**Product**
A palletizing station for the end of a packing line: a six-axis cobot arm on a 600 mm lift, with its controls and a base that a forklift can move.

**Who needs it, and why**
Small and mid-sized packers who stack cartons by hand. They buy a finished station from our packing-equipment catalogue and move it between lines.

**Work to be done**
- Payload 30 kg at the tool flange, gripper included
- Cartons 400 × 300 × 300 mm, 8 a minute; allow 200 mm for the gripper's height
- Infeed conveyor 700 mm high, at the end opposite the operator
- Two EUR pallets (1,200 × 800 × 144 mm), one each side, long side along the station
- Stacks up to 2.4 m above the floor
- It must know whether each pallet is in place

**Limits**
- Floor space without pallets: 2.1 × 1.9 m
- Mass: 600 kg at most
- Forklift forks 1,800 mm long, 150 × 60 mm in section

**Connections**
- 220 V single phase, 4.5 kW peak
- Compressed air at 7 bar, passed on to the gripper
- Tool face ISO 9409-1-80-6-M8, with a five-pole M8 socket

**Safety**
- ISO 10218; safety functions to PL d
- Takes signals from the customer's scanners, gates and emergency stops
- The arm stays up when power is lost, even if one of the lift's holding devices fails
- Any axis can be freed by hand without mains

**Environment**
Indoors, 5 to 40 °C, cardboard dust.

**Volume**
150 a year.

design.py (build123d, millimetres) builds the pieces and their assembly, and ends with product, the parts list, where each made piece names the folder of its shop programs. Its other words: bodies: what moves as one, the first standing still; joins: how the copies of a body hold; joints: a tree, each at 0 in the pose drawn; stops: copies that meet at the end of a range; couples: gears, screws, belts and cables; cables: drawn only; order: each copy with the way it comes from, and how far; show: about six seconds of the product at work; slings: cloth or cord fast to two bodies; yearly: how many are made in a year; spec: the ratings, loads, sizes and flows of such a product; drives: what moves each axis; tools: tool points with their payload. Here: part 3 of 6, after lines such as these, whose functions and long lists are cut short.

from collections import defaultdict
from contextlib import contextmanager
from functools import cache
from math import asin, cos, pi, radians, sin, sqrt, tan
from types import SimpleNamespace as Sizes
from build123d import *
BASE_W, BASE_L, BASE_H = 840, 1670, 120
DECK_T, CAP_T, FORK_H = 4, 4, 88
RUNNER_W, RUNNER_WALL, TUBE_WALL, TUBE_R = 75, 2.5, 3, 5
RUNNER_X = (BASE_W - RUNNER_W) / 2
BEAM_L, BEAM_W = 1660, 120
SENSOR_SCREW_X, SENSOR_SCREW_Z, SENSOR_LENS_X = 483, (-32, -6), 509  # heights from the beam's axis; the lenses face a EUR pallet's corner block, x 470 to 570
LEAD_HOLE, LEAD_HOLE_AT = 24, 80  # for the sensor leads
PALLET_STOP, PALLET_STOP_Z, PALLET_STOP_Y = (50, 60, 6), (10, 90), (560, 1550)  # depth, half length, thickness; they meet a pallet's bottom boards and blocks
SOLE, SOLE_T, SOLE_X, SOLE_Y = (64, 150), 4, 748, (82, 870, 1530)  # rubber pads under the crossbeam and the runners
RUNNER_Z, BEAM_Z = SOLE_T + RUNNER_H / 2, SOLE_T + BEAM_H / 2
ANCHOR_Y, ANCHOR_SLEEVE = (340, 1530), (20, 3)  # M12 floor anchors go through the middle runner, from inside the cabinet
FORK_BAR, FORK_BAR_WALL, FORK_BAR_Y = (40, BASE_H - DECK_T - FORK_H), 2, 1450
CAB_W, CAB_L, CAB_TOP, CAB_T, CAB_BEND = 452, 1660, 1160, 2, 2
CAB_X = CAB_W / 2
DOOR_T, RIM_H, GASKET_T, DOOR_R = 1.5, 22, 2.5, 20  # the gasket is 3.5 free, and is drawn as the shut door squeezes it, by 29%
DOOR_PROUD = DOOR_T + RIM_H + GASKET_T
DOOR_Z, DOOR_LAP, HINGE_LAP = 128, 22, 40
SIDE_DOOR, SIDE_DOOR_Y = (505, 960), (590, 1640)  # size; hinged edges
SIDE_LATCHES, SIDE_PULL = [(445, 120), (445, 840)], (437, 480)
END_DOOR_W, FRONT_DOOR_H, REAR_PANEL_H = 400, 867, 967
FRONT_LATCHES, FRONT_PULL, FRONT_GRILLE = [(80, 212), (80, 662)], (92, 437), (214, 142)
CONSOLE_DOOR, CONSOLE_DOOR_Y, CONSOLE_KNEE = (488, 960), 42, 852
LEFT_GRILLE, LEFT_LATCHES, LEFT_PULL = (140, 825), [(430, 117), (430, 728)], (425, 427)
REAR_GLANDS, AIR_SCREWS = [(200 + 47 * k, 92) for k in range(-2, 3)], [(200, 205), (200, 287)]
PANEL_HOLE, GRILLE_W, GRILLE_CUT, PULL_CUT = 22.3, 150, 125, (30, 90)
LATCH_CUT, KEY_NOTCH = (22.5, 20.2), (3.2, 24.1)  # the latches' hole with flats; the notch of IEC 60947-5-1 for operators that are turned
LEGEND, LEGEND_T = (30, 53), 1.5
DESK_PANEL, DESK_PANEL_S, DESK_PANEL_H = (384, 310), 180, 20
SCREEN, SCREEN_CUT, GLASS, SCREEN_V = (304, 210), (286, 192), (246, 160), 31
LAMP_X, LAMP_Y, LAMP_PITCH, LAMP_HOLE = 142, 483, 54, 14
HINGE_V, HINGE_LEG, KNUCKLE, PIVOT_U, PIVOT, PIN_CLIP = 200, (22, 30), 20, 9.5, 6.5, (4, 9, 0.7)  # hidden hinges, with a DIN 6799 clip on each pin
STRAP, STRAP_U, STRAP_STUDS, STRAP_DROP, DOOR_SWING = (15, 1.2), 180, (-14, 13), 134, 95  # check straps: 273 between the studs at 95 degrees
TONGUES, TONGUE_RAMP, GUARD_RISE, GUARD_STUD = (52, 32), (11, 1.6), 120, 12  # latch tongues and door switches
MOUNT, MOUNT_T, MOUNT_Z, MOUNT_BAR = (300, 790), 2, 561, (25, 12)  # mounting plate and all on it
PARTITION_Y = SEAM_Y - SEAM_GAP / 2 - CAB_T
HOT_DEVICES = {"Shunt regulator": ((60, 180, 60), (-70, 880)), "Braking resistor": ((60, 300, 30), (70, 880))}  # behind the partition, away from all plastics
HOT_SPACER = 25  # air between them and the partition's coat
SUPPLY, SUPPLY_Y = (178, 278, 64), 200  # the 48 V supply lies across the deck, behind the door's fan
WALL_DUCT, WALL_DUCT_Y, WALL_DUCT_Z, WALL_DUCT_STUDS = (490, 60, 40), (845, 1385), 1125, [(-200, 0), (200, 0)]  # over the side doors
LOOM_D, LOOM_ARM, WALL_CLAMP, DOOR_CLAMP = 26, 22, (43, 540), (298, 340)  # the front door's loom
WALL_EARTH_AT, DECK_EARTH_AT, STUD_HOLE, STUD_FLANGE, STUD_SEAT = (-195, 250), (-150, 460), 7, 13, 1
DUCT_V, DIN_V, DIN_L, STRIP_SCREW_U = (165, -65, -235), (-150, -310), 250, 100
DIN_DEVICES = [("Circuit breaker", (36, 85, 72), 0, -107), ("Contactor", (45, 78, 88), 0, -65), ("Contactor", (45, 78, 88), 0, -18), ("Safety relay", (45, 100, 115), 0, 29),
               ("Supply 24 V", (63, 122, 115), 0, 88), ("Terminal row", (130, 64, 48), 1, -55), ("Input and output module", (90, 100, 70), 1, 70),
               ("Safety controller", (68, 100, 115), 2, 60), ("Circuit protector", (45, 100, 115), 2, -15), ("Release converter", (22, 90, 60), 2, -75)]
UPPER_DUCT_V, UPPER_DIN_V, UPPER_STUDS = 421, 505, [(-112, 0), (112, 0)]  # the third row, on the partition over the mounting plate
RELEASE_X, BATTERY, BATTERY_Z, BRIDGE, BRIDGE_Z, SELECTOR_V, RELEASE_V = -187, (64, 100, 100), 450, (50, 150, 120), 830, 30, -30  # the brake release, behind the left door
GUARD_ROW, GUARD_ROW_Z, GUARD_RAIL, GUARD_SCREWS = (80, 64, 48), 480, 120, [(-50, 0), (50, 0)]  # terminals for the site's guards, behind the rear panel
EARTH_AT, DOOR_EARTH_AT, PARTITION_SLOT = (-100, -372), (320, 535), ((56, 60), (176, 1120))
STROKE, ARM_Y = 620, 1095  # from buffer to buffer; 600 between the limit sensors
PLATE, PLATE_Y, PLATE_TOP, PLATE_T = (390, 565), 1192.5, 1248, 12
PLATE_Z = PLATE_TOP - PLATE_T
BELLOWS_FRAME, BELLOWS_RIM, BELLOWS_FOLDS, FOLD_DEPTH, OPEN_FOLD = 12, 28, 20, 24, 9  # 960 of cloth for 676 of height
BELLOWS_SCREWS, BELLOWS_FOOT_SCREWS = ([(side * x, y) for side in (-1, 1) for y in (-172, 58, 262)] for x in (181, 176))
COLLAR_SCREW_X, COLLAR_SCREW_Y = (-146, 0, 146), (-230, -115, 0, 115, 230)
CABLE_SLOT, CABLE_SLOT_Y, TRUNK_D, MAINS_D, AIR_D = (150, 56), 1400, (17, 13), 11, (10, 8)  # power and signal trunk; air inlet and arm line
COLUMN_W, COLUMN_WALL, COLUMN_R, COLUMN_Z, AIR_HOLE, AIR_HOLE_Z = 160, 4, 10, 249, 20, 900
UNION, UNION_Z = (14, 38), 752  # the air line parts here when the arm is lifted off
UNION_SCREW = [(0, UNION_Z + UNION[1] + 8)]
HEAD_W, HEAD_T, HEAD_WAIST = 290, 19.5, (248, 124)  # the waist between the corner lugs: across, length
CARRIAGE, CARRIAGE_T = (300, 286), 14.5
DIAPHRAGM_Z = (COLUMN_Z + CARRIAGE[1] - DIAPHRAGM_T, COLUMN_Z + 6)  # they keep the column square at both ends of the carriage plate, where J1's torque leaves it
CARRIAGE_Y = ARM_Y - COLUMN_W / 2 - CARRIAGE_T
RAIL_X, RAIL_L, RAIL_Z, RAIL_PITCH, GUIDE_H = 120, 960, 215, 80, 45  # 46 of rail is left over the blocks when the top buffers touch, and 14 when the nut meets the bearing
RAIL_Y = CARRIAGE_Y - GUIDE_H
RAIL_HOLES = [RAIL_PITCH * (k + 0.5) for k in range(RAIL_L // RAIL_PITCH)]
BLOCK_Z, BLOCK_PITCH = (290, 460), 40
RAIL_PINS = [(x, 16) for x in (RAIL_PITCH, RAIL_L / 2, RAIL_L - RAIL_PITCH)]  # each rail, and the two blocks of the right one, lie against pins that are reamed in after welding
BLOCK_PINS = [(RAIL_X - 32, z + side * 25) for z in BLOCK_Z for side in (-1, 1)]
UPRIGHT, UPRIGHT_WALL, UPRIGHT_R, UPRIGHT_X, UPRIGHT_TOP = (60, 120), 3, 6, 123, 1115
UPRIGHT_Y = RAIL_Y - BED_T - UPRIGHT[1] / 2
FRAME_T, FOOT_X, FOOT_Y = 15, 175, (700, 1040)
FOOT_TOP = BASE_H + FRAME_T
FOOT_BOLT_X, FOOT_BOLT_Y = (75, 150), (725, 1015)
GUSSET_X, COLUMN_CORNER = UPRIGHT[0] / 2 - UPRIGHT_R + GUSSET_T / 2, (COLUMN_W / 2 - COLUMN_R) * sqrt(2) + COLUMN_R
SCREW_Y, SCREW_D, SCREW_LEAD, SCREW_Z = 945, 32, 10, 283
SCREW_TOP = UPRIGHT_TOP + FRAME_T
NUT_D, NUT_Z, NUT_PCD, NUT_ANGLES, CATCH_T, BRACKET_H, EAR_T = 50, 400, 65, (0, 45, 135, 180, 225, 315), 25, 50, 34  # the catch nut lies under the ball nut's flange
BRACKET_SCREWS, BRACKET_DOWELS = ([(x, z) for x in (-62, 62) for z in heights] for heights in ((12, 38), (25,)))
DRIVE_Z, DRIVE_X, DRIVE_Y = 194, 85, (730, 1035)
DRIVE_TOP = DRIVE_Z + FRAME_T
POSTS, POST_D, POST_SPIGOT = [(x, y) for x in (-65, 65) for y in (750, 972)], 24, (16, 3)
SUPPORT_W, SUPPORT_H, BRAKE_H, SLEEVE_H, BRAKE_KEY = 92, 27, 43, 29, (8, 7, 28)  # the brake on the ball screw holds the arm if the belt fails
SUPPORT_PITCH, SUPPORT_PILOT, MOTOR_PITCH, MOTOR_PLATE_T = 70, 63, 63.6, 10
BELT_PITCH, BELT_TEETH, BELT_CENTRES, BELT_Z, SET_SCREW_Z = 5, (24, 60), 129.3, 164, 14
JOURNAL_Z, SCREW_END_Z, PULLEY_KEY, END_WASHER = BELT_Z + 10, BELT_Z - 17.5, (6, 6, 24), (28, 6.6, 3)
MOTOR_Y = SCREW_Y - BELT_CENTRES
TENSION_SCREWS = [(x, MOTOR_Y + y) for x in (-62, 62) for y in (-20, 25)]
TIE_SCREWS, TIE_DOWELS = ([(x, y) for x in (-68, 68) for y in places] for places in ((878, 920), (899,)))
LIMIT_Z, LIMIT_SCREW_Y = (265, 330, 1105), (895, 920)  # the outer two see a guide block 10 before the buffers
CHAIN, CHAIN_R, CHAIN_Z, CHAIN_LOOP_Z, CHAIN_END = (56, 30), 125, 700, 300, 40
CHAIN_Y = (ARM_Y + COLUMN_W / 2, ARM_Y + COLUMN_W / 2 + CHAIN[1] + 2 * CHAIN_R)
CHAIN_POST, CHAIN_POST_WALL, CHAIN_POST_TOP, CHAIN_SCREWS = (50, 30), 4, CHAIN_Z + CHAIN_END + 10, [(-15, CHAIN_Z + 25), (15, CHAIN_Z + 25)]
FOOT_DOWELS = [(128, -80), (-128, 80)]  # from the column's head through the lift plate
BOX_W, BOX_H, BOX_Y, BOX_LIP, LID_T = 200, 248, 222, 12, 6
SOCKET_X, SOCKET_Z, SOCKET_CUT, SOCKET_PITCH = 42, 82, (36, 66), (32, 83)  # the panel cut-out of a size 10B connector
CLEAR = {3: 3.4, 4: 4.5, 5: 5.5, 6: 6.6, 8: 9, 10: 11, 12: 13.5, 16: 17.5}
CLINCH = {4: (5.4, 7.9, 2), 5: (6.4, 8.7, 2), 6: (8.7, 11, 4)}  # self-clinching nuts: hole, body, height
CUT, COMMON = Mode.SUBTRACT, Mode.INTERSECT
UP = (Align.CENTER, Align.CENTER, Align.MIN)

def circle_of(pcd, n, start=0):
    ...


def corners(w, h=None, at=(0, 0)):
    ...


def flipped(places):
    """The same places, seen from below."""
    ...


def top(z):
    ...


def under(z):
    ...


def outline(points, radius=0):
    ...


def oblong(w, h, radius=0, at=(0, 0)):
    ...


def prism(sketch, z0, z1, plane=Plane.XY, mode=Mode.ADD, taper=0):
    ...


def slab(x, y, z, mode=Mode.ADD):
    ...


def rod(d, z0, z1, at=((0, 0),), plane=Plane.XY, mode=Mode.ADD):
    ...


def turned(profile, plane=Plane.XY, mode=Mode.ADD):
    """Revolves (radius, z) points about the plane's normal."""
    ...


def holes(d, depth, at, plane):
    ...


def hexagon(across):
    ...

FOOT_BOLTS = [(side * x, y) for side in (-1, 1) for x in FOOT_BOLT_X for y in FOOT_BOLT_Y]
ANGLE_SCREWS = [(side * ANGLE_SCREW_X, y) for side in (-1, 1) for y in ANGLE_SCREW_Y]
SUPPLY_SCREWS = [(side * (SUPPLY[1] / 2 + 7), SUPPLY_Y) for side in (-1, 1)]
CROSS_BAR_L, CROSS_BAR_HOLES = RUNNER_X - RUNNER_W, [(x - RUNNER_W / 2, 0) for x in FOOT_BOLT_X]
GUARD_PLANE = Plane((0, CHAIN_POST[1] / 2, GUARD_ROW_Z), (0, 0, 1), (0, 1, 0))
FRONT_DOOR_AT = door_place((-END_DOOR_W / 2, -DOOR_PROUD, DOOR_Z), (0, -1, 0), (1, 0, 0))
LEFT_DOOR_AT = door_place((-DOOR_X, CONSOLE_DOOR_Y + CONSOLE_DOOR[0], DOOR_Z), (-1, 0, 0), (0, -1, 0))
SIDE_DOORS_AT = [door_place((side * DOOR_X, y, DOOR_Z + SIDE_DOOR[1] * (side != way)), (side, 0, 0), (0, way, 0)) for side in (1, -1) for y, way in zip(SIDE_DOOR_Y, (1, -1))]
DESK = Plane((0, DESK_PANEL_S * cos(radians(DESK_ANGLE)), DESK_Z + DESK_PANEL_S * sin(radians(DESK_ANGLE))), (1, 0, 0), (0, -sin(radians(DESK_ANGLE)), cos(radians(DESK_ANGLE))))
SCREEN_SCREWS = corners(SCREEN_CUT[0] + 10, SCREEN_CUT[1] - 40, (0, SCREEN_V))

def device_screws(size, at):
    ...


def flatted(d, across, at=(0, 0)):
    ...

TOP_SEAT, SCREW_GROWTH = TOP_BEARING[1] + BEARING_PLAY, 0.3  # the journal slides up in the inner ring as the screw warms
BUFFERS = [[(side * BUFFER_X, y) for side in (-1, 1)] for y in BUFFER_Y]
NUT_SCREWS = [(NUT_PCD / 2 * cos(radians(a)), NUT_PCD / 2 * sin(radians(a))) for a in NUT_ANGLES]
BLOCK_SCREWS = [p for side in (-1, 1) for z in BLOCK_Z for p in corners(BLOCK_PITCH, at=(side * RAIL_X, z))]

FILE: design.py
# ================================================================ lift: bought pieces
def rail_section(grow=0):
    half = [(14, 0), (14, 9), (10.3, 12), (10.3, 17), (14, 20), (14, 26)]
    half = [(y + grow, z + grow * (z > 20)) for y, z in half]
    return outline(half + [(-y, z) for y, z in half[::-1]])


def guide_rail():
    with BuildPart() as rail:
        prism(rail_section(), 0, RAIL_L, Plane.YZ)
        holes(CLEAR[8], 26, [(x, 0) for x in RAIL_HOLES], top(26))
        holes(14, 12, [(x, 0) for x in RAIL_HOLES], top(26))
    return rail.part


def guide_block():
    with BuildPart() as block:
        slab((-35, 35), (-30, 30), (6, GUIDE_H))
        slab((-48.7, 48.7), (-29, 29), (6.5, GUIDE_H - 1))
        prism(rail_section(0.05), -50, 50, Plane.YZ, CUT)
        holes(8, 12, corners(BLOCK_PITCH), top(GUIDE_H))
    return block.part


def ball_screw():
    """Its shoulder on the brake's hub is z = 0."""
    length, journal, end = SCREW_TOP - SCREW_Z, JOURNAL_Z - SCREW_Z, SCREW_END_Z - SCREW_Z
    with BuildPart() as screw:
        rod(SCREW_D, 0, length - SCREW_GROWTH)
        rod(25, journal, 0)
        rod(24.98, 0, length + 20)
        rod(20, end, journal)
        slab((6.5, 11), (-3, 3), (journal - 2 - PULLEY_KEY[2], journal - 2), CUT)
        slab((8.5, 13), (-4, 4), (-9 - BRAKE_KEY[2], -9), CUT)
        holes(6, 16, [(0, 0)], under(end))
        rod(26, length + 15, length + 16.3, mode=CUT)
        rod(23.9, length + 15, length + 16.3)
    return screw.part


def ball_nut():
    with BuildPart() as nut:
        rod(80, -12, 0)
        slab((-40, 40), (-31, 31), (-12, 0), COMMON)
        rod(NUT_D, 0, 78)
        rod(SCREW_D + 0.1, -12, 78, mode=CUT)
        holes(CLEAR[8], 12, NUT_SCREWS, top(0))
    return nut.part


def catch_nut():
    """Its face under the ball nut's flange is z = 0. Its thread, which runs clear in the ball screw's track, is not drawn."""
    with BuildPart() as nut:
        rod(80, -CATCH_T, 0)
        slab((-40, 40), (-31, 31), (-CATCH_T, 0), COMMON)
        rod(SCREW_D + 0.1, -CATCH_T, 0, mode=CUT)
        holes(CLEAR[8], CATCH_T, NUT_SCREWS, top(0))
    return nut.part


def support_housing():
    """Fixed-end bearing unit; its flange seats on z = 0."""
    with BuildPart() as housing:
        prism(oblong(SUPPORT_W, SUPPORT_W, 12), 0, SUPPORT_H)
        rod(SUPPORT_PILOT, -30, 0)
        rod(36.2, -30, SUPPORT_H, mode=CUT)
        rod(44.2, -12, 18, mode=CUT)
        rod(46, -30, -20, mode=CUT)
        holes(CLEAR[8], SUPPORT_H, corners(SUPPORT_PITCH), top(SUPPORT_H))
    return housing.part


def support_sleeve():
    with BuildPart() as sleeve:
        rod(36, -22, SLEEVE_H)
        rod(44, -11.95, 17.95)
        rod(25, -22, 40, mode=CUT)
    return sleeve.part


def screw_brake():
    """Seats on the bearing unit at z = 0, under the same four screws."""
    with BuildPart() as body:
        prism(oblong(SUPPORT_W, SUPPORT_W, 12), 0, BRAKE_H)
        rod(40, 0, BRAKE_H, mode=CUT)
        rod(78, 5.8, 12.2, mode=CUT)
        holes(CLEAR[8], BRAKE_H, corners(SUPPORT_PITCH), top(BRAKE_H))
    return body.part


def screw_brake_hub():
    """Clamped between the bearing's sleeve and the ball screw's shoulder."""
    low, high = SLEEVE_H - SUPPORT_H, SCREW_Z - DRIVE_TOP - SUPPORT_H
    with BuildPart() as hub:
        rod(38, low, high)
        rod(77, 6, 12)
        rod(25.02, low, high, mode=CUT)
        slab((0, 15.8), (-BRAKE_KEY[0] / 2, BRAKE_KEY[0] / 2), (low, high), CUT)
    return hub.part


def panel_nut(d, across, height):
    with BuildPart() as nut:
        prism(hexagon(across), 0, height)
        rod(d, 0, height, mode=CUT)
    return nut.part


def circlip():
    with BuildPart() as clip:
        rod(30, 0, 1.2)
        rod(23.9, 0, 1.2, mode=CUT)
        slab((0, 20), (-2, 2), (0, 1.2), CUT)
    return clip.part


MOTOR_HUB, SCREW_HUB = (19, 18), (20, -18)  # bore; end of the hub


def pulley_r(teeth):
    return teeth * BELT_PITCH / pi / 2 - 0.57


def hub_side(bore, hub):
    """Where the top of a pulley's set screw lies."""
    side = hub / abs(hub)
    return Plane((0, -side * (bore / 2 + 6), side * SET_SCREW_Z), (1, 0, 0), (0, -side, 0))


def set_screw(m):
    with BuildPart() as screw:
        turned([(0, -6), (0.38 * m, -6), (m / 2, 0.12 * m - 6), (m / 2, 0), (0, 0)])
        prism(hexagon(m / 2), -2, 0, mode=CUT)
    return screw.part


def pulley(teeth, bore, hub):
    """HTD 5M for a 15 mm belt, whose middle is z = 0; hub: where its hub ends."""
    r = pulley_r(teeth)
    with BuildPart() as wheel:
        rod(2 * r, -8.5, 8.5)
        rod(3.1, -8.5, 8.5, circle_of(2 * r - 1.2, teeth), mode=CUT)
        for side in (-1, 1):
            rod(2 * r + 6, side * 8.5, side * 10)
        rod(bore + 14, 0, hub)
        rod(bore + 0.02, -25, 25, mode=CUT)
        holes(4, 10, [(0, 0)], hub_side(bore, hub).offset(1))
        slab((0, bore / 2 + 2.8), (-3, 3), (-25, 25), CUT)
    return wheel.part


def parallel_key(width, height, length):
    """Its back lies on the keyway's floor, x = 0."""
    with BuildPart() as key:
        slab((0, height), (-width / 2, width / 2), (0, length))
    return key.part


def timing_belt():
    """Round the screw's pulley at the origin and the motor's toward -y."""
    small, large = map(pulley_r, BELT_TEETH)
    lean = asin((large - small) / BELT_CENTRES)
    with BuildPart() as belt:
        for grow, mode in ((1.75, Mode.ADD), (0, CUT)):
            a, b = (((r + grow) * cos(lean), y - (r + grow) * sin(lean)) for r, y in ((large, 0), (small, -BELT_CENTRES)))
            with BuildSketch(top(-7.5)):
                with BuildLine():
                    ThreePointArc(a, (0, large + grow), (-a[0], a[1]))
                    Line((-a[0], a[1]), (-b[0], b[1]))
                    ThreePointArc((-b[0], b[1]), (0, -BELT_CENTRES - small - grow), b)
                    Line(b, a)
                make_face()
            extrude(amount=15, dir=(0, 0, 1), mode=mode)
    return belt.part


def lift_motor():
    """80 mm flange on z = 0, shaft toward -z."""
    with BuildPart() as motor:
        prism(oblong(80, 80, 4), 0, 10)
        prism(outline([p for s in (1, -1) for p in ((s * 40, -s * 14), (s * 40, s * 14), (s * 14, s * 40), (-s * 14, s * 40))]), 10, 160)
        rod(72, 160, 190)
        rod(70, -3, 0)
        for z in (135, 168):
            slab((-12, 12), (-56, -34), (z, z + 18))
        rod(19.1, -3, 60, mode=CUT)
        rod(30.1, 20, 60, mode=CUT)
        holes(CLEAR[6], 10, corners(MOTOR_PITCH), top(10))
    return motor.part


def lift_motor_shaft():
    with BuildPart() as shaft:
        rod(19, -40, 59.95)
        rod(30, 20.05, 59.95)
        slab((6, 11), (-3, 3), (-38, -14), CUT)
        holes(6, 16, [(0, 0)], under(-40))
    return shaft.part


def buffer(d, height):
    with BuildPart() as rubber:
        turned([(0, -12), (4, -12), (4, 0), (d / 2, 0), (d / 2, height - 4), (d / 2 - 4, height), (0, height)])
    return rubber.part


def air_union():
    """Push-in union on a foot, which lies on z = 0; the line runs along y."""
    (d, length), axis = UNION, Plane((0, 0, CHAIN[1] / 2), (1, 0, 0), (0, 1, 0))
    with BuildPart() as union:
        rod(d, 0, length, plane=axis)
        slab((-2, 2), (8, length), (0, CHAIN[1] / 2))
        slab((-6, 6), (8, length + 14), (0, 2))
        rod(AIR_D[1] - 2, 0, length, plane=axis, mode=CUT)
        holes(CLEAR[4], 2, [(0, z - UNION_Z) for _, z in UNION_SCREW], top(2))
    return union.part


def limit_sensor():
    """Lies on z = 0; x is the station's y."""
    with BuildPart() as sensor:
        slab((LIMIT_SCREW_Y[0] - 8, RAIL_Y + 32), (-9, 9), (0, 12))
        holes(CLEAR[3], 12, [(y, 0) for y in LIMIT_SCREW_Y], top(12))
    return sensor.part

def chain_end():
    """Lies on z = 0, open along y."""
    with BuildPart() as end:
        slab((-CHAIN[0] / 2, CHAIN[0] / 2), (0, CHAIN_END), (0, CHAIN[1]))
        slab((3 - CHAIN[0] / 2, CHAIN[0] / 2 - 3), (0, CHAIN_END), (2, CHAIN[1]), CUT)
        holes(CLEAR[4], 2, [(x, z - CHAIN_Z) for x, z in CHAIN_SCREWS], top(2))
    return end.part


COLLAR_PLANES = [(Plane((s * (PLATE[0] / 2 - 1), 0, -BELLOWS_FRAME / 2), (0, 1, 0), (s, 0, 0)), COLLAR_SCREW_Y) for s in (-1, 1)] + \
                [(Plane((0, s * (PLATE[1] / 2 - 1), -BELLOWS_FRAME / 2), (1, 0, 0), (0, s, 0)), COLLAR_SCREW_X) for s in (-1, 1)]
BELLOWS_FOOT = 8


def bellows_frame(height, collar):
    with BuildPart() as frame:
        prism(oblong(PLATE[0] - 2, PLATE[1] - 2, 3), -height, 0)
        prism(oblong(*(size - 2 * BELLOWS_RIM for size in PLATE), 6), -height, 0, mode=CUT)
        holes(5, height, BELLOWS_SCREWS if collar else BELLOWS_FOOT_SCREWS, top(0))
        for plane, places in COLLAR_PLANES if collar else ():
            holes(4, 9, [(u, 0) for u in places], plane)
    return frame.part


def bellows():
    """Lowered, the two top folds hang open and the rest lie packed."""
    packed, count = PLATE_Z - BELLOWS_FRAME - CAB_TOP - BELLOWS_FOOT - 2 * OPEN_FOLD, 2 * BELLOWS_FOLDS - 4
    levels = [packed * k / count for k in range(count)] + [packed + OPEN_FOLD * k / 2 for k in range(5)]
    with BuildPart() as folds:
        for wall, mode in ((0, Mode.ADD), (8, CUT)):
            insets = [wall + (0 if k % 2 else FOLD_DEPTH) for k in range(len(levels))]
            loft([Pos(0, 0, z) * oblong(PLATE[0] - 2 * i, PLATE[1] - 2 * i) for z, i in zip(levels, insets)], ruled=True, mode=mode)
    return folds.part


PLUG_Y = ARM_Y + BOX_Y + LID_T + 72


def slot_grommet():
    """Split rubber that closes the lift plate's slot round the two trunks."""
    with BuildPart() as rubber:
        prism(oblong(CABLE_SLOT[0] + 0.6, CABLE_SLOT[1] + 0.6, 20.3, (0, CABLE_SLOT_Y)), 0, 6)
        for side, d in zip((-1, 1), TRUNK_D):
            holes(d + 0.2, 6, [(side * SOCKET_X, PLUG_Y)], top(6))
    return rubber.part


# ================================================================ cabinet: bought pieces; the panel's face is z = 0
def barbs(w, h):
    """Clips that spring out behind the sheet."""
    for side in (-1, 1):
        prism(outline([(side * (w / 2 - 1), -DOOR_T - 0.05), (side * (w / 2 + 0.5), -DOOR_T - 0.05), (side * (w / 2 - 1), -DOOR_T - 6)]), -h / 4, h / 4, Plane.XZ)


def grille():
    with BuildPart() as louvres:
        prism(oblong(GRILLE_W, GRILLE_W, 4), 0, 5)
        prism(oblong(GRILLE_CUT - 0.4, GRILLE_CUT - 0.4, 1), -16, 0)
        barbs(GRILLE_CUT, GRILLE_CUT)
        prism(oblong(GRILLE_CUT - 5, GRILLE_CUT - 5), -16, 5, mode=CUT)
        for k in range(11):
            v = 12 * k - 58
            prism(outline([(v + 7, 0), (v + 9, 0), (v + 9, 5), (v + 2, 12), (v, 12), (v, 10), (v + 7, 3)]), 3 - GRILLE_W / 2, GRILLE_W / 2 - 3, Plane.YZ)
    return louvres.part


def filter_mat():
    with BuildPart() as mat:
        prism(oblong(GRILLE_CUT - 5, GRILLE_CUT - 5), -14, -6)
    return mat.part


def fan():
    with BuildPart() as frame:
        prism(oblong(122, 122, 5), -54, -16)
        rod(116, -54, -16, mode=CUT)
        rod(50, -54, -20)
        with Locations((0, 0, -54)), PolarLocations(42, 4, 45):
            Box(40, 6, 3, align=UP)
        with Locations((0, 0, -34)), PolarLocations(39, 7):
            Box(32, 28, 1.5, rotation=(40, 0, 0))
    return frame.part


def door_pull():
    w, h = PULL_CUT
    with BuildPart() as pull:
        prism(oblong(w + 6, h + 8, 3), 0, 2)
        prism(oblong(w - 0.4, h - 0.4, 1), -18, 0)
        barbs(w, h)
        prism(oblong(w - 5, h - 5, 2), -16, 2, mode=CUT)
    return pull.part


LATCH_DEPTH = DOOR_PROUD + CAB_T


def latch_housing():
    with BuildPart() as housing:
        prism(oblong(36, 36, 4), 0, 5)
        prism(flatted(22, 20), 4 - LATCH_DEPTH, 0)
        rod(14.1, -LATCH_DEPTH, 5, mode=CUT)
        rod(20.1, 1, 5, mode=CUT)
    return housing.part


def latch_insert():
    with BuildPart() as insert:
        rod(20, 1.05, 5.5)
        rod(14, -LATCH_DEPTH, 1.05)
        prism(oblong(8, 8), -LATCH_DEPTH - 2.8, -LATCH_DEPTH)
        prism(oblong(11, 3), 2.5, 5.5, mode=CUT)
        holes(5, 12, [(0, 0)], under(-LATCH_DEPTH - 2.8))
    return insert.part


def latch_tongue(reach):
    """Its round tip is a cone that draws the door on to its gasket, over a fifth of the turn."""
    (ramp, drop), face = TONGUE_RAMP, -LATCH_DEPTH
    with BuildPart() as tongue:
        prism(oblong(reach + 15, 18, 4, (reach / 2 - 2.5, 0)), face - 3, face)
        turned([(0, face - 3), (reach, face - 3), (reach, face - drop), (reach - ramp, face), (0, face)], mode=COMMON)
        for side in (-1, 1):
            prism(outline([(side * 3, face), (side * 9.5, face), (side * 9.5, face - drop)]), 12, reach, Plane.YZ, CUT)
        prism(oblong(8.1, 8.1), face - 3, face, mode=CUT)
    return tongue.part


HINGE_AXIS, CLIP_Z = Plane((PIVOT_U, 0, -PIVOT), (1, 0, 0), (0, 1, 0)), KNUCKLE + 0.3


def hinge_socket():
    """Welded inside the door, whose hinged edge is x = 0."""
    half = KNUCKLE / 2
    with BuildPart() as leaf:
        slab((PIVOT_U, 36), (-half, half), (-DOOR_T - 2.5, -DOOR_T))
        rod(9, -half, half, plane=HINGE_AXIS)
        rod(6.1, -half, half, plane=HINGE_AXIS, mode=CUT)
    return leaf.part


def hinge_pin(hand):
    """Welded on the wall; the pin points to +y or -y."""
    near, far = HINGE_LEG
    arm = [(0, -3), (15, -3), (15, 1.5), (near, 1.5), (near, PIVOT - DOOR_PROUD), (far, PIVOT - DOOR_PROUD), (far, 4), (8, 4), (0, 1.5)]
    with BuildPart() as leaf:
        prism(outline([(x, -z) for x, z in arm]), min(0, -hand * KNUCKLE), max(0, -hand * KNUCKLE), HINGE_AXIS)
        rod(9, 0, -hand * KNUCKLE, plane=HINGE_AXIS)
        rod(6, 0, hand * (KNUCKLE + 3), plane=HINGE_AXIS)
        groove = (hand * CLIP_Z, hand * (CLIP_Z + PIN_CLIP[2] + 0.05))
        rod(7, *groove, plane=HINGE_AXIS, mode=CUT)
        rod(PIN_CLIP[0], *groove, plane=HINGE_AXIS)
    return leaf.part


def hinge_clip():
    groove, outside, t = PIN_CLIP
    with BuildPart() as clip:
        rod(outside, 0, t)
        rod(groove, 0, t, mode=CUT)
        slab((0, outside), (-0.4 * groove, 0.4 * groove), (0, t), CUT)
    return clip.part


def check_strap():
    """Hangs in a loop behind the shut door, from a stud on the door to one over the opening, whose edge is y = 0."""
    (width, t), (low, high) = STRAP, STRAP_STUDS
    door, wall = -DOOR_T - STUD_SEAT - t / 2, -LATCH_DEPTH - STUD_SEAT - t / 2
    with BuildSketch() as section:
        with BuildLine():
            FilletPolyline((low + 8, door), (low - 12, door), (low - 24, wall + 10), (-STRAP_DROP, wall + 10), (-STRAP_DROP, wall), (high + 8, wall), radius=4)
        trace(line_width=t)
    with BuildPart() as strap:
        prism(section.sketch, -width / 2, width / 2, Plane.YZ)
        for y, z in ((low, door), (high, wall)):
            rod(CLEAR[5], z - t, z + t, [(0, y)], mode=CUT)
    return strap.part


def panel_screw():
    with BuildPart() as screw:
        turned([(0, -DOOR_PROUD - 8), (3, -DOOR_PROUD - 8), (3, -DOOR_PROUD), (6, -DOOR_PROUD), (6, 0), (17, 0), (17, 2), (12, 6), (0, 7)])
        prism(oblong(16, 3), 3.5, 7, mode=CUT)
    return screw.part


def clinch_nut(m):
    hole, body, height = CLINCH[m]
    with BuildPart() as nut:
        rod(body, 0, height)
        rod(hole, -0.9, 0)
        rod(m, -1, height, mode=CUT)
    return nut.part


def flange_nut():
    """DIN 6923, M5."""
    with BuildPart() as nut:
        rod(11.8, 0, 1)
        prism(hexagon(8), 1, 5)
        rod(5, 0, 5, mode=CUT)
    return nut.part


def door_switch():
    """Lies inside the wall, whose edge is x = 0, and looks at the door's sheet across 3 mm."""
    with BuildPart() as switch:
        slab((-23, GUARD_STUD + 10), (-12, 12), (-STUD_SEAT - 3, -STUD_SEAT))
        slab((-23, -3), (-12, 12), (-20, LATCH_DEPTH - DOOR_T - 3))
        holes(STUD_HOLE, 3, [(GUARD_STUD, 0)], top(-STUD_SEAT))
    return switch.part


LOOM_RISE = LOOM_D / 2 + 2.5


def loom_clamp():
    """Rubber-lined P-clip on a stud at the origin; the loom runs along y."""
    with BuildPart() as clamp:
        slab((-8, LOOM_ARM), (-7.5, 7.5), (0, 2))
        rod(LOOM_D + 4, -7.5, 7.5, [(LOOM_ARM, LOOM_RISE)], Plane.XZ)
        rod(LOOM_D, -7.5, 7.5, [(LOOM_ARM, LOOM_RISE)], Plane.XZ, CUT)
        holes(STUD_HOLE, 2, [(0, 0)], top(2))
    return clamp.part


def operator_key():
    """Stands in the hole's notch."""
    slab((0.1 - KEY_NOTCH[0] / 2, KEY_NOTCH[0] / 2 - 0.1), (0, KEY_NOTCH[1] - PANEL_HOLE / 2 - 0.2), (0.1 - DOOR_T, 0))


def panel_body(profile, depth, keyed=False):
    """A part for a 22 mm hole: its head's profile from the rim inward, and a threaded body."""
    with BuildPart() as body:
        turned([(0, -depth), (10, -depth), (10, -14), (11, -14), (11, 0), *profile])
        if keyed:
            operator_key()
    return body.part


def legend_holder():
    """Lies under the head of a pilot lamp or a button."""
    w, h = LEGEND
    with BuildPart() as holder:
        prism(oblong(w, h, 3, (0, (h - w) / 2)), 0, LEGEND_T)
        prism(oblong(w, 21, 3, (0, h - w / 2 - 10.5)), 0, LEGEND_T + 1.5)
        prism(oblong(w - 4, 17, 1, (0, h - w / 2 - 10.5)), LEGEND_T + 1, LEGEND_T + 1.5, mode=CUT)
        holes(PANEL_HOLE, LEGEND_T, [(0, 0)], top(LEGEND_T))
    return holder.part


def pilot_lamp():
    return panel_body([(14.5, 0), (14.5, 9), (13, 13), (8, 15), (0, 15.5)], 50)


def button_bezel():
    return panel_body([(15, 0), (15, 9), (13.5, 12), (11.5, 12), (11.5, 8), (0, 8)], 45)


def button_cap():
    with BuildPart() as cap:
        turned([(0, 8), (11.3, 8), (11.3, 12.5), (9, 13.5), (0, 13.5)])
    return cap.part


def usb_port():
    return panel_body([(14, 0), (14, 3), (12, 4), (12, 9), (0, 9)], 30)


def stop_base():
    return panel_body([(30, 0), (30, 1.5), (14, 1.5), (14, 14), (0, 14)], 14.5, keyed=True)


def stop_mushroom():
    with BuildPart() as head:
        turned([(0, 14), (11, 14), (11, 24), (20, 26), (20, 36), (16, 40), (0, 42)])
    return head.part


def switch_block(w, h, depth):
    """Screws on its operator's collar behind the door."""
    with BuildPart() as block:
        prism(oblong(w, h, 3), -DOOR_T - depth, -DOOR_T)
        holes(22, 14, [(0, 0)], top(-DOOR_T))
        for side in (-1, 1):
            slab((-w, w), (side * (h / 2 - 7), side * h), (-DOOR_T - depth, -DOOR_T - depth + 14), CUT)
    return block.part


def isolator_plate():
    with BuildPart() as plate:
        prism(oblong(66, 66, 4), 0, 9)
        rod(22, -14, 0)
        operator_key()
    return plate.part


def isolator_knob():
    with BuildPart() as knob:
        turned([(0, 9), (30, 9), (30, 22), (27, 25), (0, 25)])
        prism(oblong(14, 62, 5, (0, -3)), 20, 42, taper=5)
    return knob.part


def selector_knob():
    body = panel_body([(20, 0), (20, 2), (14, 2), (14, 10), (0, 10)], 14.5, keyed=True)
    with BuildPart() as knob:
        add(body)
        prism(oblong(8, 30, 3), 10, 26)
    return knob.part


def screen_body():
    with BuildPart() as screen:
        prism(oblong(*SCREEN, 5), 0, 6)
        prism(oblong(SCREEN_CUT[0] - 1, SCREEN_CUT[1] - 1, 3), -38, 0)
        prism(oblong(GLASS[0] + 3, GLASS[1] + 3), 5, 6, mode=CUT)
        holes(3, 5, [(u, v - SCREEN_V) for u, v in SCREEN_SCREWS], under(0))
    return screen.part


def screen_glass():
    with BuildPart() as glass:
        prism(oblong(*GLASS), 5, 6)
    return glass.part


def lamp_foot():
    pivot = Plane((0, 0, 44), (0, 1, 0), (1, 0, 0))
    with BuildPart() as foot:
        prism(oblong(68, 68, 7), 0, 5)
        turned([(0, 5), (27, 5), (17, 14), (14, 30), (0, 30)])
        turned([(0, -15), (17, -15), (21.5, -12), (23, -7), (23, 7), (21.5, 12), (17, 15), (0, 15)], pivot)
        rod(12, -17, 17, plane=pivot)
        rod(24, 60, 83)
        rod(10, 0, 83, mode=CUT)
        rod(LAMP_HOLE + 6, 0, 3, mode=CUT)
        holes(CLEAR[4], 5, corners(LAMP_PITCH), top(5))
    return foot.part


def lamp_body():
    with BuildPart() as body:
        turned([(0, 97), (17, 97), (20, 101), (22, 125), (25, 130), (25, 153), (0, 153)])
    return body.part


def lamp_lens():
    with BuildPart() as lens:
        turned([(22, 153), (24.5, 153), (24.5, 229), (20, 234), (0, 234), (0, 231), (22, 228)])
    return lens.part


def panel_device(size):
    """A case on two lugs, with vent slots above and a terminal strip in front."""
    w, h, d = size
    with BuildPart() as case:
        prism(oblong(w, h, 2), 0, d)
        prism(oblong(min(w, 30), h + 28, 4), 0, 2)
        holes(CLEAR[5], 2, device_screws(size, (0, 0)), top(2))
        slab((-w / 4, w / 4), (8 - h / 2, 0), (d, d + 10))
        for z in range(12, d - 10, 24):
            slab((5 - w / 2, w / 2 - 5), (h / 2 - 3, h / 2), (z, z + 8), CUT)
    return case.part


def din_rail(length, hole, places):
    half = [(12.5, 1), (12.5, 7.5), (17.5, 7.5), (17.5, 6.5), (13.5, 6.5), (13.5, 0)]
    with BuildPart() as rail:
        prism(outline(half + [(-v, z) for v, z in half[::-1]]), -length / 2, length / 2, Plane.YZ)
        holes(hole, 1, places, top(1))
    return rail.part


def din_device(size):
    """Clips on a 35 mm top-hat rail, EN 60715."""
    w, h, d = size
    with BuildPart() as case:
        slab((-w / 2, w / 2), (-h / 2, h / 2), (4, 0.7 * d))
        slab((-w / 2, w / 2), (-22, 22), (0.7 * d, d))
        slab((-w, w), (-17.5, 17.5), (6.5, 7.5), CUT)
        slab((-w, w), (-17, 17), (0, 7), CUT)
        count = max(w // 15, 2)
        holes(6, 4, [(w * ((k + 0.5) / count - 0.5), side * (h / 2 - 5)) for k in range(count) for side in (-1, 1)], top(0.7 * d))
    return case.part


def wire_duct(size, pitch, hole, places):
    # Drawn without its snap-on lid
    length, width, depth = size
    with BuildPart() as duct:
        prism(oblong(length, width), 0, depth)
        prism(oblong(length, width - 3), 1.5, depth, mode=CUT)
        with Locations((0, 0, 10)), GridLocations(pitch, 1, length // pitch, 1):
            Box(10, width, depth, align=UP, mode=CUT)
        holes(hole, 2, places, top(1.5))
    return duct.part


def earth_lug():
    with BuildPart() as lug:
        prism(oblong(26, 10, 4, (8, 0)), 0, 1)
        holes(CLEAR[5], 1, [(0, 0)], top(1))
    return lug.part


def weld_stud():
    """M5 x 12 with a large flange, for thin sheet; what it holds seats on the flange."""
    with BuildPart() as stud:
        rod(STUD_FLANGE, 0, STUD_SEAT)
        rod(5, STUD_SEAT, 12)
    return stud.part


def hex_spacer():
    with BuildPart() as spacer:
        prism(hexagon(10), 0, HOT_SPACER)
        rod(5, HOT_SPACER, HOT_SPACER + 10)
        rod(5, 0, 14, mode=CUT)
    return spacer.part


def snap_bush(hole, sheet, bore):
    """Lines a cable hole; its head lies on z = 0."""
    r = hole / 2
    with BuildPart() as bush:
        turned([(bore / 2, 1.5), (r + 2, 1.5), (r + 2, 0), (r - 0.1, 0), (r - 0.1, -sheet - 0.05), (r + 0.4, -sheet - 0.05), (r - 0.6, -sheet - 3), (r - 1.5, -sheet - 3), (r - 1.5, 0.5), (bore / 2, 0.5)])
    return bush.part


def air_set():
    """Filter regulator, dump valve, gripper valve and pressure switch on one bracket behind the rear panel."""
    with BuildPart() as unit:
        prism(oblong(130, 120, 4), -DOOR_T - 8, -DOOR_T)
        slab((-62, -18), (-15, 25), (-56, -8))
        rod(36, -56, 52, [(-40, -34)], Plane.XZ)
        for v in (-40, -12, 16):
            slab((12, 62), (v, v + 20), (-48, -8))
        holes(5, 8, [(0, v - sum(v for _, v in AIR_SCREWS) / 2) for _, v in AIR_SCREWS], top(-DOOR_T))
    return unit.part


SENSOR_HOLES = [(0, side * z) for side in (-1, 1) for z in SENSOR_SCREW_Z]


def pallet_sensor():
    """On its bracket behind the beam's front wall, z = 0; the window lies toward +x. It fits either side."""
    lens = SENSOR_LENS_X - SENSOR_SCREW_X
    with BuildPart() as sensor:
        slab((-8, 17), (-38, 38), (-6, 0))
        slab((17, 86), (-33, 33), (-34, -3))
        rod(14, -3, 0, [(lens, -9), (lens, 9)])
        holes(5, 6, SENSOR_HOLES, top(0))
    return sensor.part


# ================================================================ where each copy stands, and the order of assembly
PLACES, BODIES, JOINS, STEPS, COUPLES, DRIVES, JOINTS, STOPS, SLINGS = defaultdict(list), defaultdict(list), [], [[]], [], [], [], [], []
BODIES["station"] = []
X, Y, Z = Vector(1, 0, 0), Vector(0, 1, 0), Vector(0, 0, 1)


def frame(origin, z=Z, x=X):
    return Plane(origin, x, z).location


def point(at, *local):
    return [round(v, 3) for v in (at * Pos(*local)).position]


def way(at, local=Z):
    return (at * Pos(local)).position - at.position


def copy(piece, at, body="station"):
    PLACES[piece].append(at)
    BODIES[body].append(name := f"{piece}-{len(PLACES[piece])}")
    return name


def numbers(vector):
    return [round(v, 6) for v in vector]


def put(copies, source, travel, *further):
    """further: more straight moves, from the end of the first outward."""
    way_in = {"path": [numbers(move) for move in (source * travel, *further)]} if further else {"from": numbers(source), "travel": travel}
    STEPS[-1].append({"put": list(copies), **way_in})
    return copies


def fit(piece, at, source, travel, body="station", *further):
    return put([copy(piece, at, body)], source, travel, *further)[0]


def fit_all(piece, at, places, source, travel, body="station", *further):
    return put([copy(piece, at * Pos(*p), body) for p in places], source, travel, *further)


def join(kind, first, *others):
    JOINS.extend([first, other, kind] for other in others)


@contextmanager
def group(name, *way_in):
    """What is fitted inside is built aside, then put in as one."""
    STEPS.append([])
    yield
    steps = STEPS.pop()
    STEPS[-1].append({"group": name, "steps": steps})
    put([f"@{name}"], *way_in)


def screws(m, length, at, places, body="station", kind="Screw", travel=0):
    """Their heads bear on at's z = 0."""
    return fit_all(f"{kind} M{m}x{length}", at, places, way(at), travel or length + 2, body)


def dowels(seat, d, length, deep, at, places, body="station", travel=0):
    """Pressed so deep into a piece whose face is at's z = 0."""
    join("press", seat, *fit_all(f"Dowel {d}x{length}", at * Pos(0, 0, -deep), places, way(at), travel or deep + 5, body))


DOWN = Rot(180, 0, 0)


def clinch(sheet, m, at, places):
    """at's z = 0 is the sheet's far face, and its z looks through the sheet toward the screws."""
    join("press", sheet, *fit_all(f"Clinch nut M{m}", at * DOWN, flipped(places), -way(at), 10))


def studs(sheet, at, places=((0, 0),), travel=20):
    for stud in fit_all("Weld stud", at, places, way(at), travel):
        join("weld", stud, sheet)


def earth_point(at, body="station"):
    for piece, z in (("Earth lug", 0), ("Lock washer", 1), ("Nut M5", 2.2)):
        fit(piece, at * Pos(0, 0, STUD_SEAT + z), way(at), 20, body)


def on_studs(piece, at, thickness, places=((0, 0),), body="station", further=()):
    fit(piece, at * Pos(0, 0, STUD_SEAT), way(at), 50, body, *further)
    fit_all("Flange nut", at * Pos(0, 0, STUD_SEAT + thickness), places, way(at), 50, body, *further)


DECK_EARTH, SUPPLY_AT = Pos(*DECK_EARTH_AT, BASE_H), Pos(0, SUPPLY_Y, BASE_H) * Rot(0, 0, 90)
POST_AT = Pos(0, CHAIN_Y[1] + CHAIN_POST[1] / 2, 0)
GUARD_AT = POST_AT * GUARD_PLANE.location


def build_base():
    deck = fit("Deck", Pos(0, 0, BASE_H - DECK_T), Z, 10)
    clinch(deck, 5, Pos(0, 0, BASE_H - DECK_T), ANGLE_SCREWS + SUPPLY_SCREWS)
    studs(deck, DECK_EARTH)
    runners = [fit("Runner", frame((x, BASE_L, RUNNER_Z), -Y, X), -Z, 20) for x in (-RUNNER_X, 0, RUNNER_X)]
    join("weld", deck, *runners)
    for side in (-1, 1):
        for y in FOOT_BOLT_Y:
            join("weld", fit("Cross bar", frame((side * RUNNER_W / 2, y, BASE_H - DECK_T), Z, X * side), -Z, 100), deck, runners[1], runners[1 + side])
        join("weld", fit("Fork bar", Pos(side * RUNNER_X / 2 - CROSS_BAR_L / 2, FORK_BAR_Y, FORK_H + FORK_BAR[1] / 2), -Z, 100), deck, runners[1], runners[1 + side])
    join("weld", runners[1], *fit_all("Anchor sleeve", Pos(0, 0, SOLE_T), [(0, y) for y in ANCHOR_Y], -Z, BASE_H))
    join("weld", fit("Front plate", frame((0, CAP_T, 0), -Y), -Y, 20), deck, *runners)
    beam = fit("Crossbeam", Pos(0, BASE_L + BEAM_W / 2, BEAM_Z), Y, 20)
    join("weld", beam, *runners)
    join("weld", deck, fit("Chain post", POST_AT, Z, 20))
    for side in (-1, 1):
        join("weld", beam, fit("Beam cap", frame((side * (BEAM_L / 2 - CAP_T), BASE_L + BEAM_W / 2, BEAM_Z), X * side, Y), X * side, 20))
        join("weld", runners[1 + side], *(fit("Pallet stop", frame((side * BASE_W / 2, y, 0), Z, Y * -side), X * side, 60) for y in PALLET_STOP_Y))
    for runner, x in zip(runners, (-RUNNER_X, 0, RUNNER_X)):
        join("glue", runner, *fit_all("Sole", Pos(x, 0, 0), [(0, y) for y in (SOLE_Y if x else (*ANCHOR_Y, SOLE_Y[1]))], -Z, 10))
    for side in (-1, 1):
        join("glue", beam, fit("Sole", Pos(side * SOLE_X, BASE_L + BEAM_W / 2, 0) * Rot(0, 0, 90), -Z, 10))
        at = frame((side * SENSOR_SCREW_X, BASE_L + TUBE_WALL, BEAM_Z), -Y, X * side)
        put([copy("Pallet sensor", at)], X * side, 26, Y * -60)
        screws(5, 8, at * Pos(0, 0, TUBE_WALL), [(0, side * z) for z in SENSOR_SCREW_Z], kind="Button screw")
    join("snap", fit("Deck bush", Pos(0, BASE_L - LEAD_HOLE_AT, BASE_H), Z, 20), runners[1])
    earth_point(DECK_EARTH)
    rail = fit("Short DIN rail", GUARD_AT, Y, 20)
    screws(5, 8, GUARD_AT * Pos(0, 0, 1), GUARD_SCREWS, kind="Button screw")
    join("snap", fit("Guard terminals", GUARD_AT, Y, 30), rail)


def fit_pulley(piece, y, hub, body):
    """Keyed, and kept on its shaft by a washer under it."""
    wheel, side = fit(piece, Pos(0, y, BELT_Z), -Z, 45, body), Pos(0, y, BELT_Z) * hub_side(*hub).location
    end = Pos(0, y, BELT_Z + min(hub[1], -10)) * DOWN
    fit("End washer", end, -Z, 10, body)
    screws(6, 16, end * Pos(0, 0, END_WASHER[2]), [(0, 0)], body)
    fit("Set screw", side, way(side), 12, body)
    return wheel


SCREW_BRAKE_AT = Pos(0, SCREW_Y, DRIVE_TOP + SUPPORT_H)


def build_lift():
    with group("lift frame", Z, 700):
        foot = fit("Lift foot", Pos(0, 0, BASE_H), Z, 10)
        uprights = [fit("Upright", Pos(side * UPRIGHT_X, UPRIGHT_Y, 0), Z, 20) for side in (-1, 1)]
        join("weld", foot, *uprights)
        join("weld", tie := fit("Frame tie", Pos(0, 0, UPRIGHT_TOP), Z, 20), *uprights)
        rails, beds = [frame((side * RAIL_X, RAIL_Y, RAIL_Z), Y, Z) for side in (-1, 1)], []
        for side, upright, at in zip((-1, 1), uprights, rails):
            beds.append(fit("Rail bed", at, Y, 20))
            join("weld", beds[-1], upright, tie, foot)
            for piece, x, face in (("Gusset", -GUSSET_X, -1), ("Gusset", GUSSET_X, -1), ("Corner gusset", GUSSET_X, 1)):
                corner = frame((side * (UPRIGHT_X + x), UPRIGHT_Y + face * UPRIGHT[1] / 2, FOOT_TOP), X * face, Y * face)
                join("weld", fit(piece, corner, Y * face, 90), upright, foot)
    screws(12, 35, Pos(0, 0, FOOT_TOP), FOOT_BOLTS)
    for at, bed in zip(rails, beds):
        dowels(bed, 4, 12, 7, at, RAIL_PINS)
        fit("Guide rail", at, Y, 40)
        screws(8, 25, at * Pos(0, 0, 14), [(x, 0) for x in RAIL_HOLES])
        for z in BLOCK_Z:
            fit("Guide block", at * Pos(z - RAIL_Z, 0, 0), Z, 950, "lift")
    for z in LIMIT_Z:
        at = frame((UPRIGHT_X + UPRIGHT[0] / 2, 0, z), X, Y)
        fit("Limit sensor", at, X, 20)
        screws(3, 16, at * Pos(0, 0, 12), [(y, 0) for y in LIMIT_SCREW_Y])
    fit_all("Post", Pos(0, 0, FOOT_TOP), POSTS, Z, 20)
    shoulder, motor = Pos(0, SCREW_Y, SCREW_Z), Pos(0, MOTOR_Y, DRIVE_Z)
    with group("lift drive", Z, 70, Y * 230):
        fit("Drive plate", Pos(0, 0, DRIVE_Z), Z, 10)
        put([copy("Screw support", Pos(0, SCREW_Y, DRIVE_TOP)), copy("Screw support sleeve", Pos(0, SCREW_Y, DRIVE_TOP), "lift screw")], Z, 40)
        put([copy("Screw brake", SCREW_BRAKE_AT), copy("Screw brake hub", SCREW_BRAKE_AT, "lift screw")], Z, 20)
        screws(8, 80, SCREW_BRAKE_AT * Pos(0, 0, BRAKE_H), corners(SUPPORT_PITCH))
        with group("ball screw", Z, 150):
            spindle, nut, _ = put([copy("Ball screw", shoulder, "lift screw"), copy("Ball nut", Pos(0, SCREW_Y, NUT_Z), "lift"), copy("Catch nut", Pos(0, SCREW_Y, NUT_Z - 12), "lift")], Z, 10)
            fit("Brake key", shoulder * Pos(8.5, 0, -9 - BRAKE_KEY[2]), X, 10, "lift screw")
        fit("Screw lock nut", Pos(0, SCREW_Y, JOURNAL_Z + 1), -Z, 50, "lift screw")
        fit("Pulley key", Pos(6.5, SCREW_Y, JOURNAL_Z - 2 - PULLEY_KEY[2]), X, 10, "lift screw")
        large = fit_pulley("Screw pulley", SCREW_Y, SCREW_HUB, "lift screw")
        fit("Motor plate", Pos(0, 0, DRIVE_Z), -Z, 20)
        fit_all("Thick washer", Pos(0, 0, DRIVE_TOP), TENSION_SCREWS, Z, 10)
        screws(8, 30, Pos(0, 0, DRIVE_TOP + 4), TENSION_SCREWS)
        case, shaft = put([copy("Lift motor", motor), copy("Lift motor shaft", motor, "lift motor")], Z, 70)
        screws(6, 16, motor * Pos(0, 0, 10), corners(MOTOR_PITCH))
        fit("Pulley key", motor * Pos(6, 0, -38), X, 10, "lift motor")
        small = fit_pulley("Motor pulley", MOTOR_Y, MOTOR_HUB, "lift motor")
        belt = copy("Timing belt", Pos(0, SCREW_Y, BELT_Z))
        STEPS[-1].append({"put": [belt], "in_place": "wound"})  # it is endless, and is slipped over the pulleys with the motor slid inward
        fit_all("Buffer", Pos(0, 0, DRIVE_TOP), BUFFERS[0], Z, 20)
    fit_all("Washer M10", Pos(0, 0, DRIVE_TOP), POSTS, Z, 10)
    screws(10, 90, Pos(0, 0, DRIVE_TOP + 2), POSTS)
    fit("Nut bracket", Pos(0, SCREW_Y, NUT_Z), Z, 750, "lift")
    for side in (-1, 1):
        put([copy("Screw M8x50", Pos(x, SCREW_Y + y, NUT_Z - 12 - CATCH_T) * DOWN, "lift") for x, y in NUT_SCREWS if x * side > 0], -Z, 52, X * side * 25, Y * 200)
    dowels(tie, 6, 24, 12, Pos(0, 0, SCREW_TOP), TIE_DOWELS)
    with group("bearing plate", Z, 90):
        plate = fit("Bearing plate", Pos(0, 0, SCREW_TOP), Z, 10)
        fit_all("Top buffer", Pos(0, 0, SCREW_TOP) * DOWN, flipped(BUFFERS[1]), -Z, 20)
    screws(8, 25, Pos(0, 0, SCREW_TOP + FRAME_T), TIE_SCREWS)
    outer, _ = put([copy("Top bearing outer", Pos(0, SCREW_Y, SCREW_TOP)), copy("Top bearing inner", Pos(0, SCREW_Y, SCREW_TOP), "lift screw")], Z, 30)
    join("glue", plate, outer)
    join("snap", fit("Circlip", Pos(0, SCREW_Y, SCREW_TOP + 15), Z, 10, "lift screw"), spindle)
    carriage = frame((0, CARRIAGE_Y, 0), -Y)
    with group("column", Z, 1000):
        column = fit("Column", Pos(0, ARM_Y, 0), Z, 10, "lift")
        for z in DIAPHRAGM_Z:  # each is fillet welded all round, through the open foot
            join("weld", column, fit("Column diaphragm", Pos(0, ARM_Y, z), -Z, z - COLUMN_Z + 20, "lift"))
        join("weld", column, saddle := fit("Carriage plate", carriage, -Y, 20, "lift"), head := fit("Column head", Pos(0, ARM_Y, PLATE_Z), Z, 20, "lift"))
        for corner in PolarLocations(COLUMN_CORNER, 4, 45):
            join("weld", fit("Corner gusset", Pos(0, ARM_Y, PLATE_Z - HEAD_T) * corner * Rot(-90, 0, 0), -Z, 20, "lift"), column, head)
        dowels(saddle, 4, 12, 7, carriage, BLOCK_PINS, "lift")
        dowels(head, 10, 40, 18, Pos(0, ARM_Y, PLATE_Z), FOOT_DOWELS, "lift")
    join("snap", fit("Column bush", frame((0, CHAIN_Y[0], AIR_HOLE_Z), Y), Y, 20, "lift"), column)
    screws(8, 25, frame((0, CARRIAGE_Y + CARRIAGE_T, 0), Y, -X), BLOCK_SCREWS, "lift")
    dowels(saddle, 6, 40, 12, carriage * Pos(0, NUT_Z, 0), BRACKET_DOWELS, "lift", 50)
    screws(8, 45, carriage * Pos(0, NUT_Z, EAR_T), BRACKET_SCREWS, "lift")
    fit("Air union", frame((0, CHAIN_Y[0], UNION_Z), Y, -X), Y, 20, "lift")
    screws(4, 6, frame((0, CHAIN_Y[0] + 2, 0), Y, -X), UNION_SCREW, "lift", "Button screw")
    for body, at in (("lift", frame((0, CHAIN_Y[0], CHAIN_Z), Y, -X)), ("station", frame((0, CHAIN_Y[1], CHAIN_Z), -Y, X))):
        fit("Drag chain end", at, way(at), 60, body)
        screws(4, 6, at * Pos(0, 0, 2), [(x, z - CHAIN_Z) for x, z in CHAIN_SCREWS], body, "Button screw", 45)
    JOINTS.extend([{"name": "lift", "type": "slide", "on": "station", "moves": "lift", "at": [0, RAIL_Y + 20, BLOCK_Z[0]], "axis": [0, 0, 1], "range": [0, STROKE]},
                   {"name": "lift screw", "type": "hinge", "on": "station", "moves": "lift screw", "at": [0, SCREW_Y, DRIVE_TOP], "axis": [0, 0, 1]},
                   {"name": "lift motor", "type": "hinge", "on": "station", "moves": "lift motor", "at": [0, MOTOR_Y, DRIVE_Z + 30], "axis": [0, 0, 1]}])
    COUPLES.extend([{"follows": "lift screw", "drive": "lift", "ratio": -360 / SCREW_LEAD, "between": [spindle, nut], "unit": True},
                    {"follows": "lift motor", "drive": "lift screw", "between": [small, large], "belt": belt}])
    STOPS.extend([{"joint": "lift", "at": 0, "between": ["Carriage plate-1", "Buffer-1"]}, {"joint": "lift", "at": STROKE, "between": ["Nut bracket-1", "Top buffer-1"]}])
    DRIVES.append({"joint": "lift", "by": [case, shaft], "rated": 4200, "peak": 12000, "speed": 200, "brake": True})


MOUNT_AT = frame((0, PARTITION_Y - MOUNT_BAR[1] - MOUNT_T, MOUNT_Z), -Y)
DOOR_EARTH = FRONT_DOOR_AT * Pos(*DOOR_EARTH_AT, -DOOR_T) * DOWN
WALL_EARTH = frame((WALL_EARTH_AT[0], PARTITION_Y, WALL_EARTH_AT[1]), -Y)
DOOR_CLAMP_AT, WALL_CLAMP_AT = FRONT_DOOR_AT * Pos(*DOOR_CLAMP, -DOOR_T) * DOWN, frame((CAB_X - CAB_T, *WALL_CLAMP), -X, Y)
WALL_DUCTS_AT = [[frame((side * (CAB_X - CAB_T), y, WALL_DUCT_Z), X * -side, Y) for y in WALL_DUCT_Y] for side in (-1, 1)]

HOT_AT = {piece: frame((x, PARTITION_Y + CAB_T, z), Y, -X) for piece, (_, (x, z)) in HOT_DEVICES.items()}
UPPER_DUCT_AT, UPPER_DIN_AT = (frame((0, PARTITION_Y, MOUNT_Z + v), -Y) for v in (UPPER_DUCT_V, UPPER_DIN_V))
BATTERY_AT, BRIDGE_AT = (frame((RELEASE_X, PARTITION_Y, z), -Y) for z in (BATTERY_Z, BRIDGE_Z))
WALL_LEVEL = -MOUNT_T - MOUNT_BAR[1]
DIN_ROWS = [*((v, 0) for v in DIN_V), (UPPER_DIN_V, WALL_LEVEL + STUD_SEAT)]  # from the mounting plate's middle: up, and out of its face
SCREEN_AT = DESK.location * Pos(0, 0, DESK_PANEL_H)


def with_nut(parts, at, body="station", nut="Panel nut", travel=55):
    put(parts, way(at), 60)
    fit(nut, at * Pos(0, 0, -DOOR_T) * DOWN, -way(at), travel, body)


def hinge_places(door):
    """Each hinge's frame, with x pointing into the door, and which way is up along its y."""
    at = [door.at * Pos(door.edge, v, 0) * Rot(0, 0, 180 * (door.edge > 0)) for v in (HINGE_V, door.height - HINGE_V)]
    return at, round(way(at[0], Y).Z)


def switch_at(door):
    """On the wall's inside at the opening's latch edge, with x pointing over the wall."""
    return door.at * Pos(door.jamb, door.height / 2 + GUARD_RISE * round(way(door.at, Y).Z), -LATCH_DEPTH) * Rot(0, 0, 180 * (door.edge > 0))


def strap_at(door):
    """On the door's face, level with the opening's top edge; y is up."""
    x, y, _ = point(hinge_places(door)[0][0], STRAP_U, 0, 0)
    return frame((x, y, DOOR_Z + door.height - DOOR_LAP), way(door.at), Z.cross(way(door.at)))


def strap_studs(door):
    return [strap_at(door) * Pos(0, y, -depth) * DOWN for y, depth in zip(STRAP_STUDS, (DOOR_T, LATCH_DEPTH))]


def hinged_door(body, face, seal, at, height, jamb, latches, pull, grilles=(), edge=0, tongue="Latch tongue"):
    """jamb: the place of the opening's latch edge, edge: of the door's hinged edge."""
    return Sizes(body=body, face=face, seal=seal, at=at, height=height, jamb=jamb, latches=latches, pull=pull, grilles=grilles, edge=edge, tongue=tongue, pins=[])


FRONT_DOOR = hinged_door("front door", "Front door", "Front", FRONT_DOOR_AT, FRONT_DOOR_H, HINGE_LAP, FRONT_LATCHES, FRONT_PULL, [(FRONT_GRILLE, True)], END_DOOR_W)
DOORS = [FRONT_DOOR, hinged_door("left door", "Left door", "Left", LEFT_DOOR_AT, CONSOLE_DOOR[1], CONSOLE_DOOR[0] - HINGE_LAP, LEFT_LATCHES, LEFT_PULL, [(LEFT_GRILLE, False)], tongue="Short latch tongue"),
         *(hinged_door(f"side door {k}", "Side door", "Side", at, SIDE_DOOR[1], SIDE_DOOR[0] - DOOR_LAP, SIDE_LATCHES, SIDE_PULL) for k, at in enumerate(SIDE_DOORS_AT, 1))]


def clip_on(rail, row, travel, *further):
    for piece, _, its_row, u in DIN_DEVICES:
        if its_row == row:
            join("snap", fit(piece, MOUNT_AT * Pos(u, *DIN_ROWS[row]), -Y, travel, "station", *further), rail)


def fit_brake_release():
    selector, button = (BRIDGE_AT * Pos(0, v, BRIDGE[2]) for v in (SELECTOR_V, RELEASE_V))
    on_studs("Release battery", BATTERY_AT, 2, device_screws(BATTERY, (0, 0)), further=[X * -RELEASE_X])
    fit("Release knob", selector, -Y, 30)
    fit("Release selector", selector, Y, 20, "station", X * 80)
    with_nut([copy("Release button", button)], button)
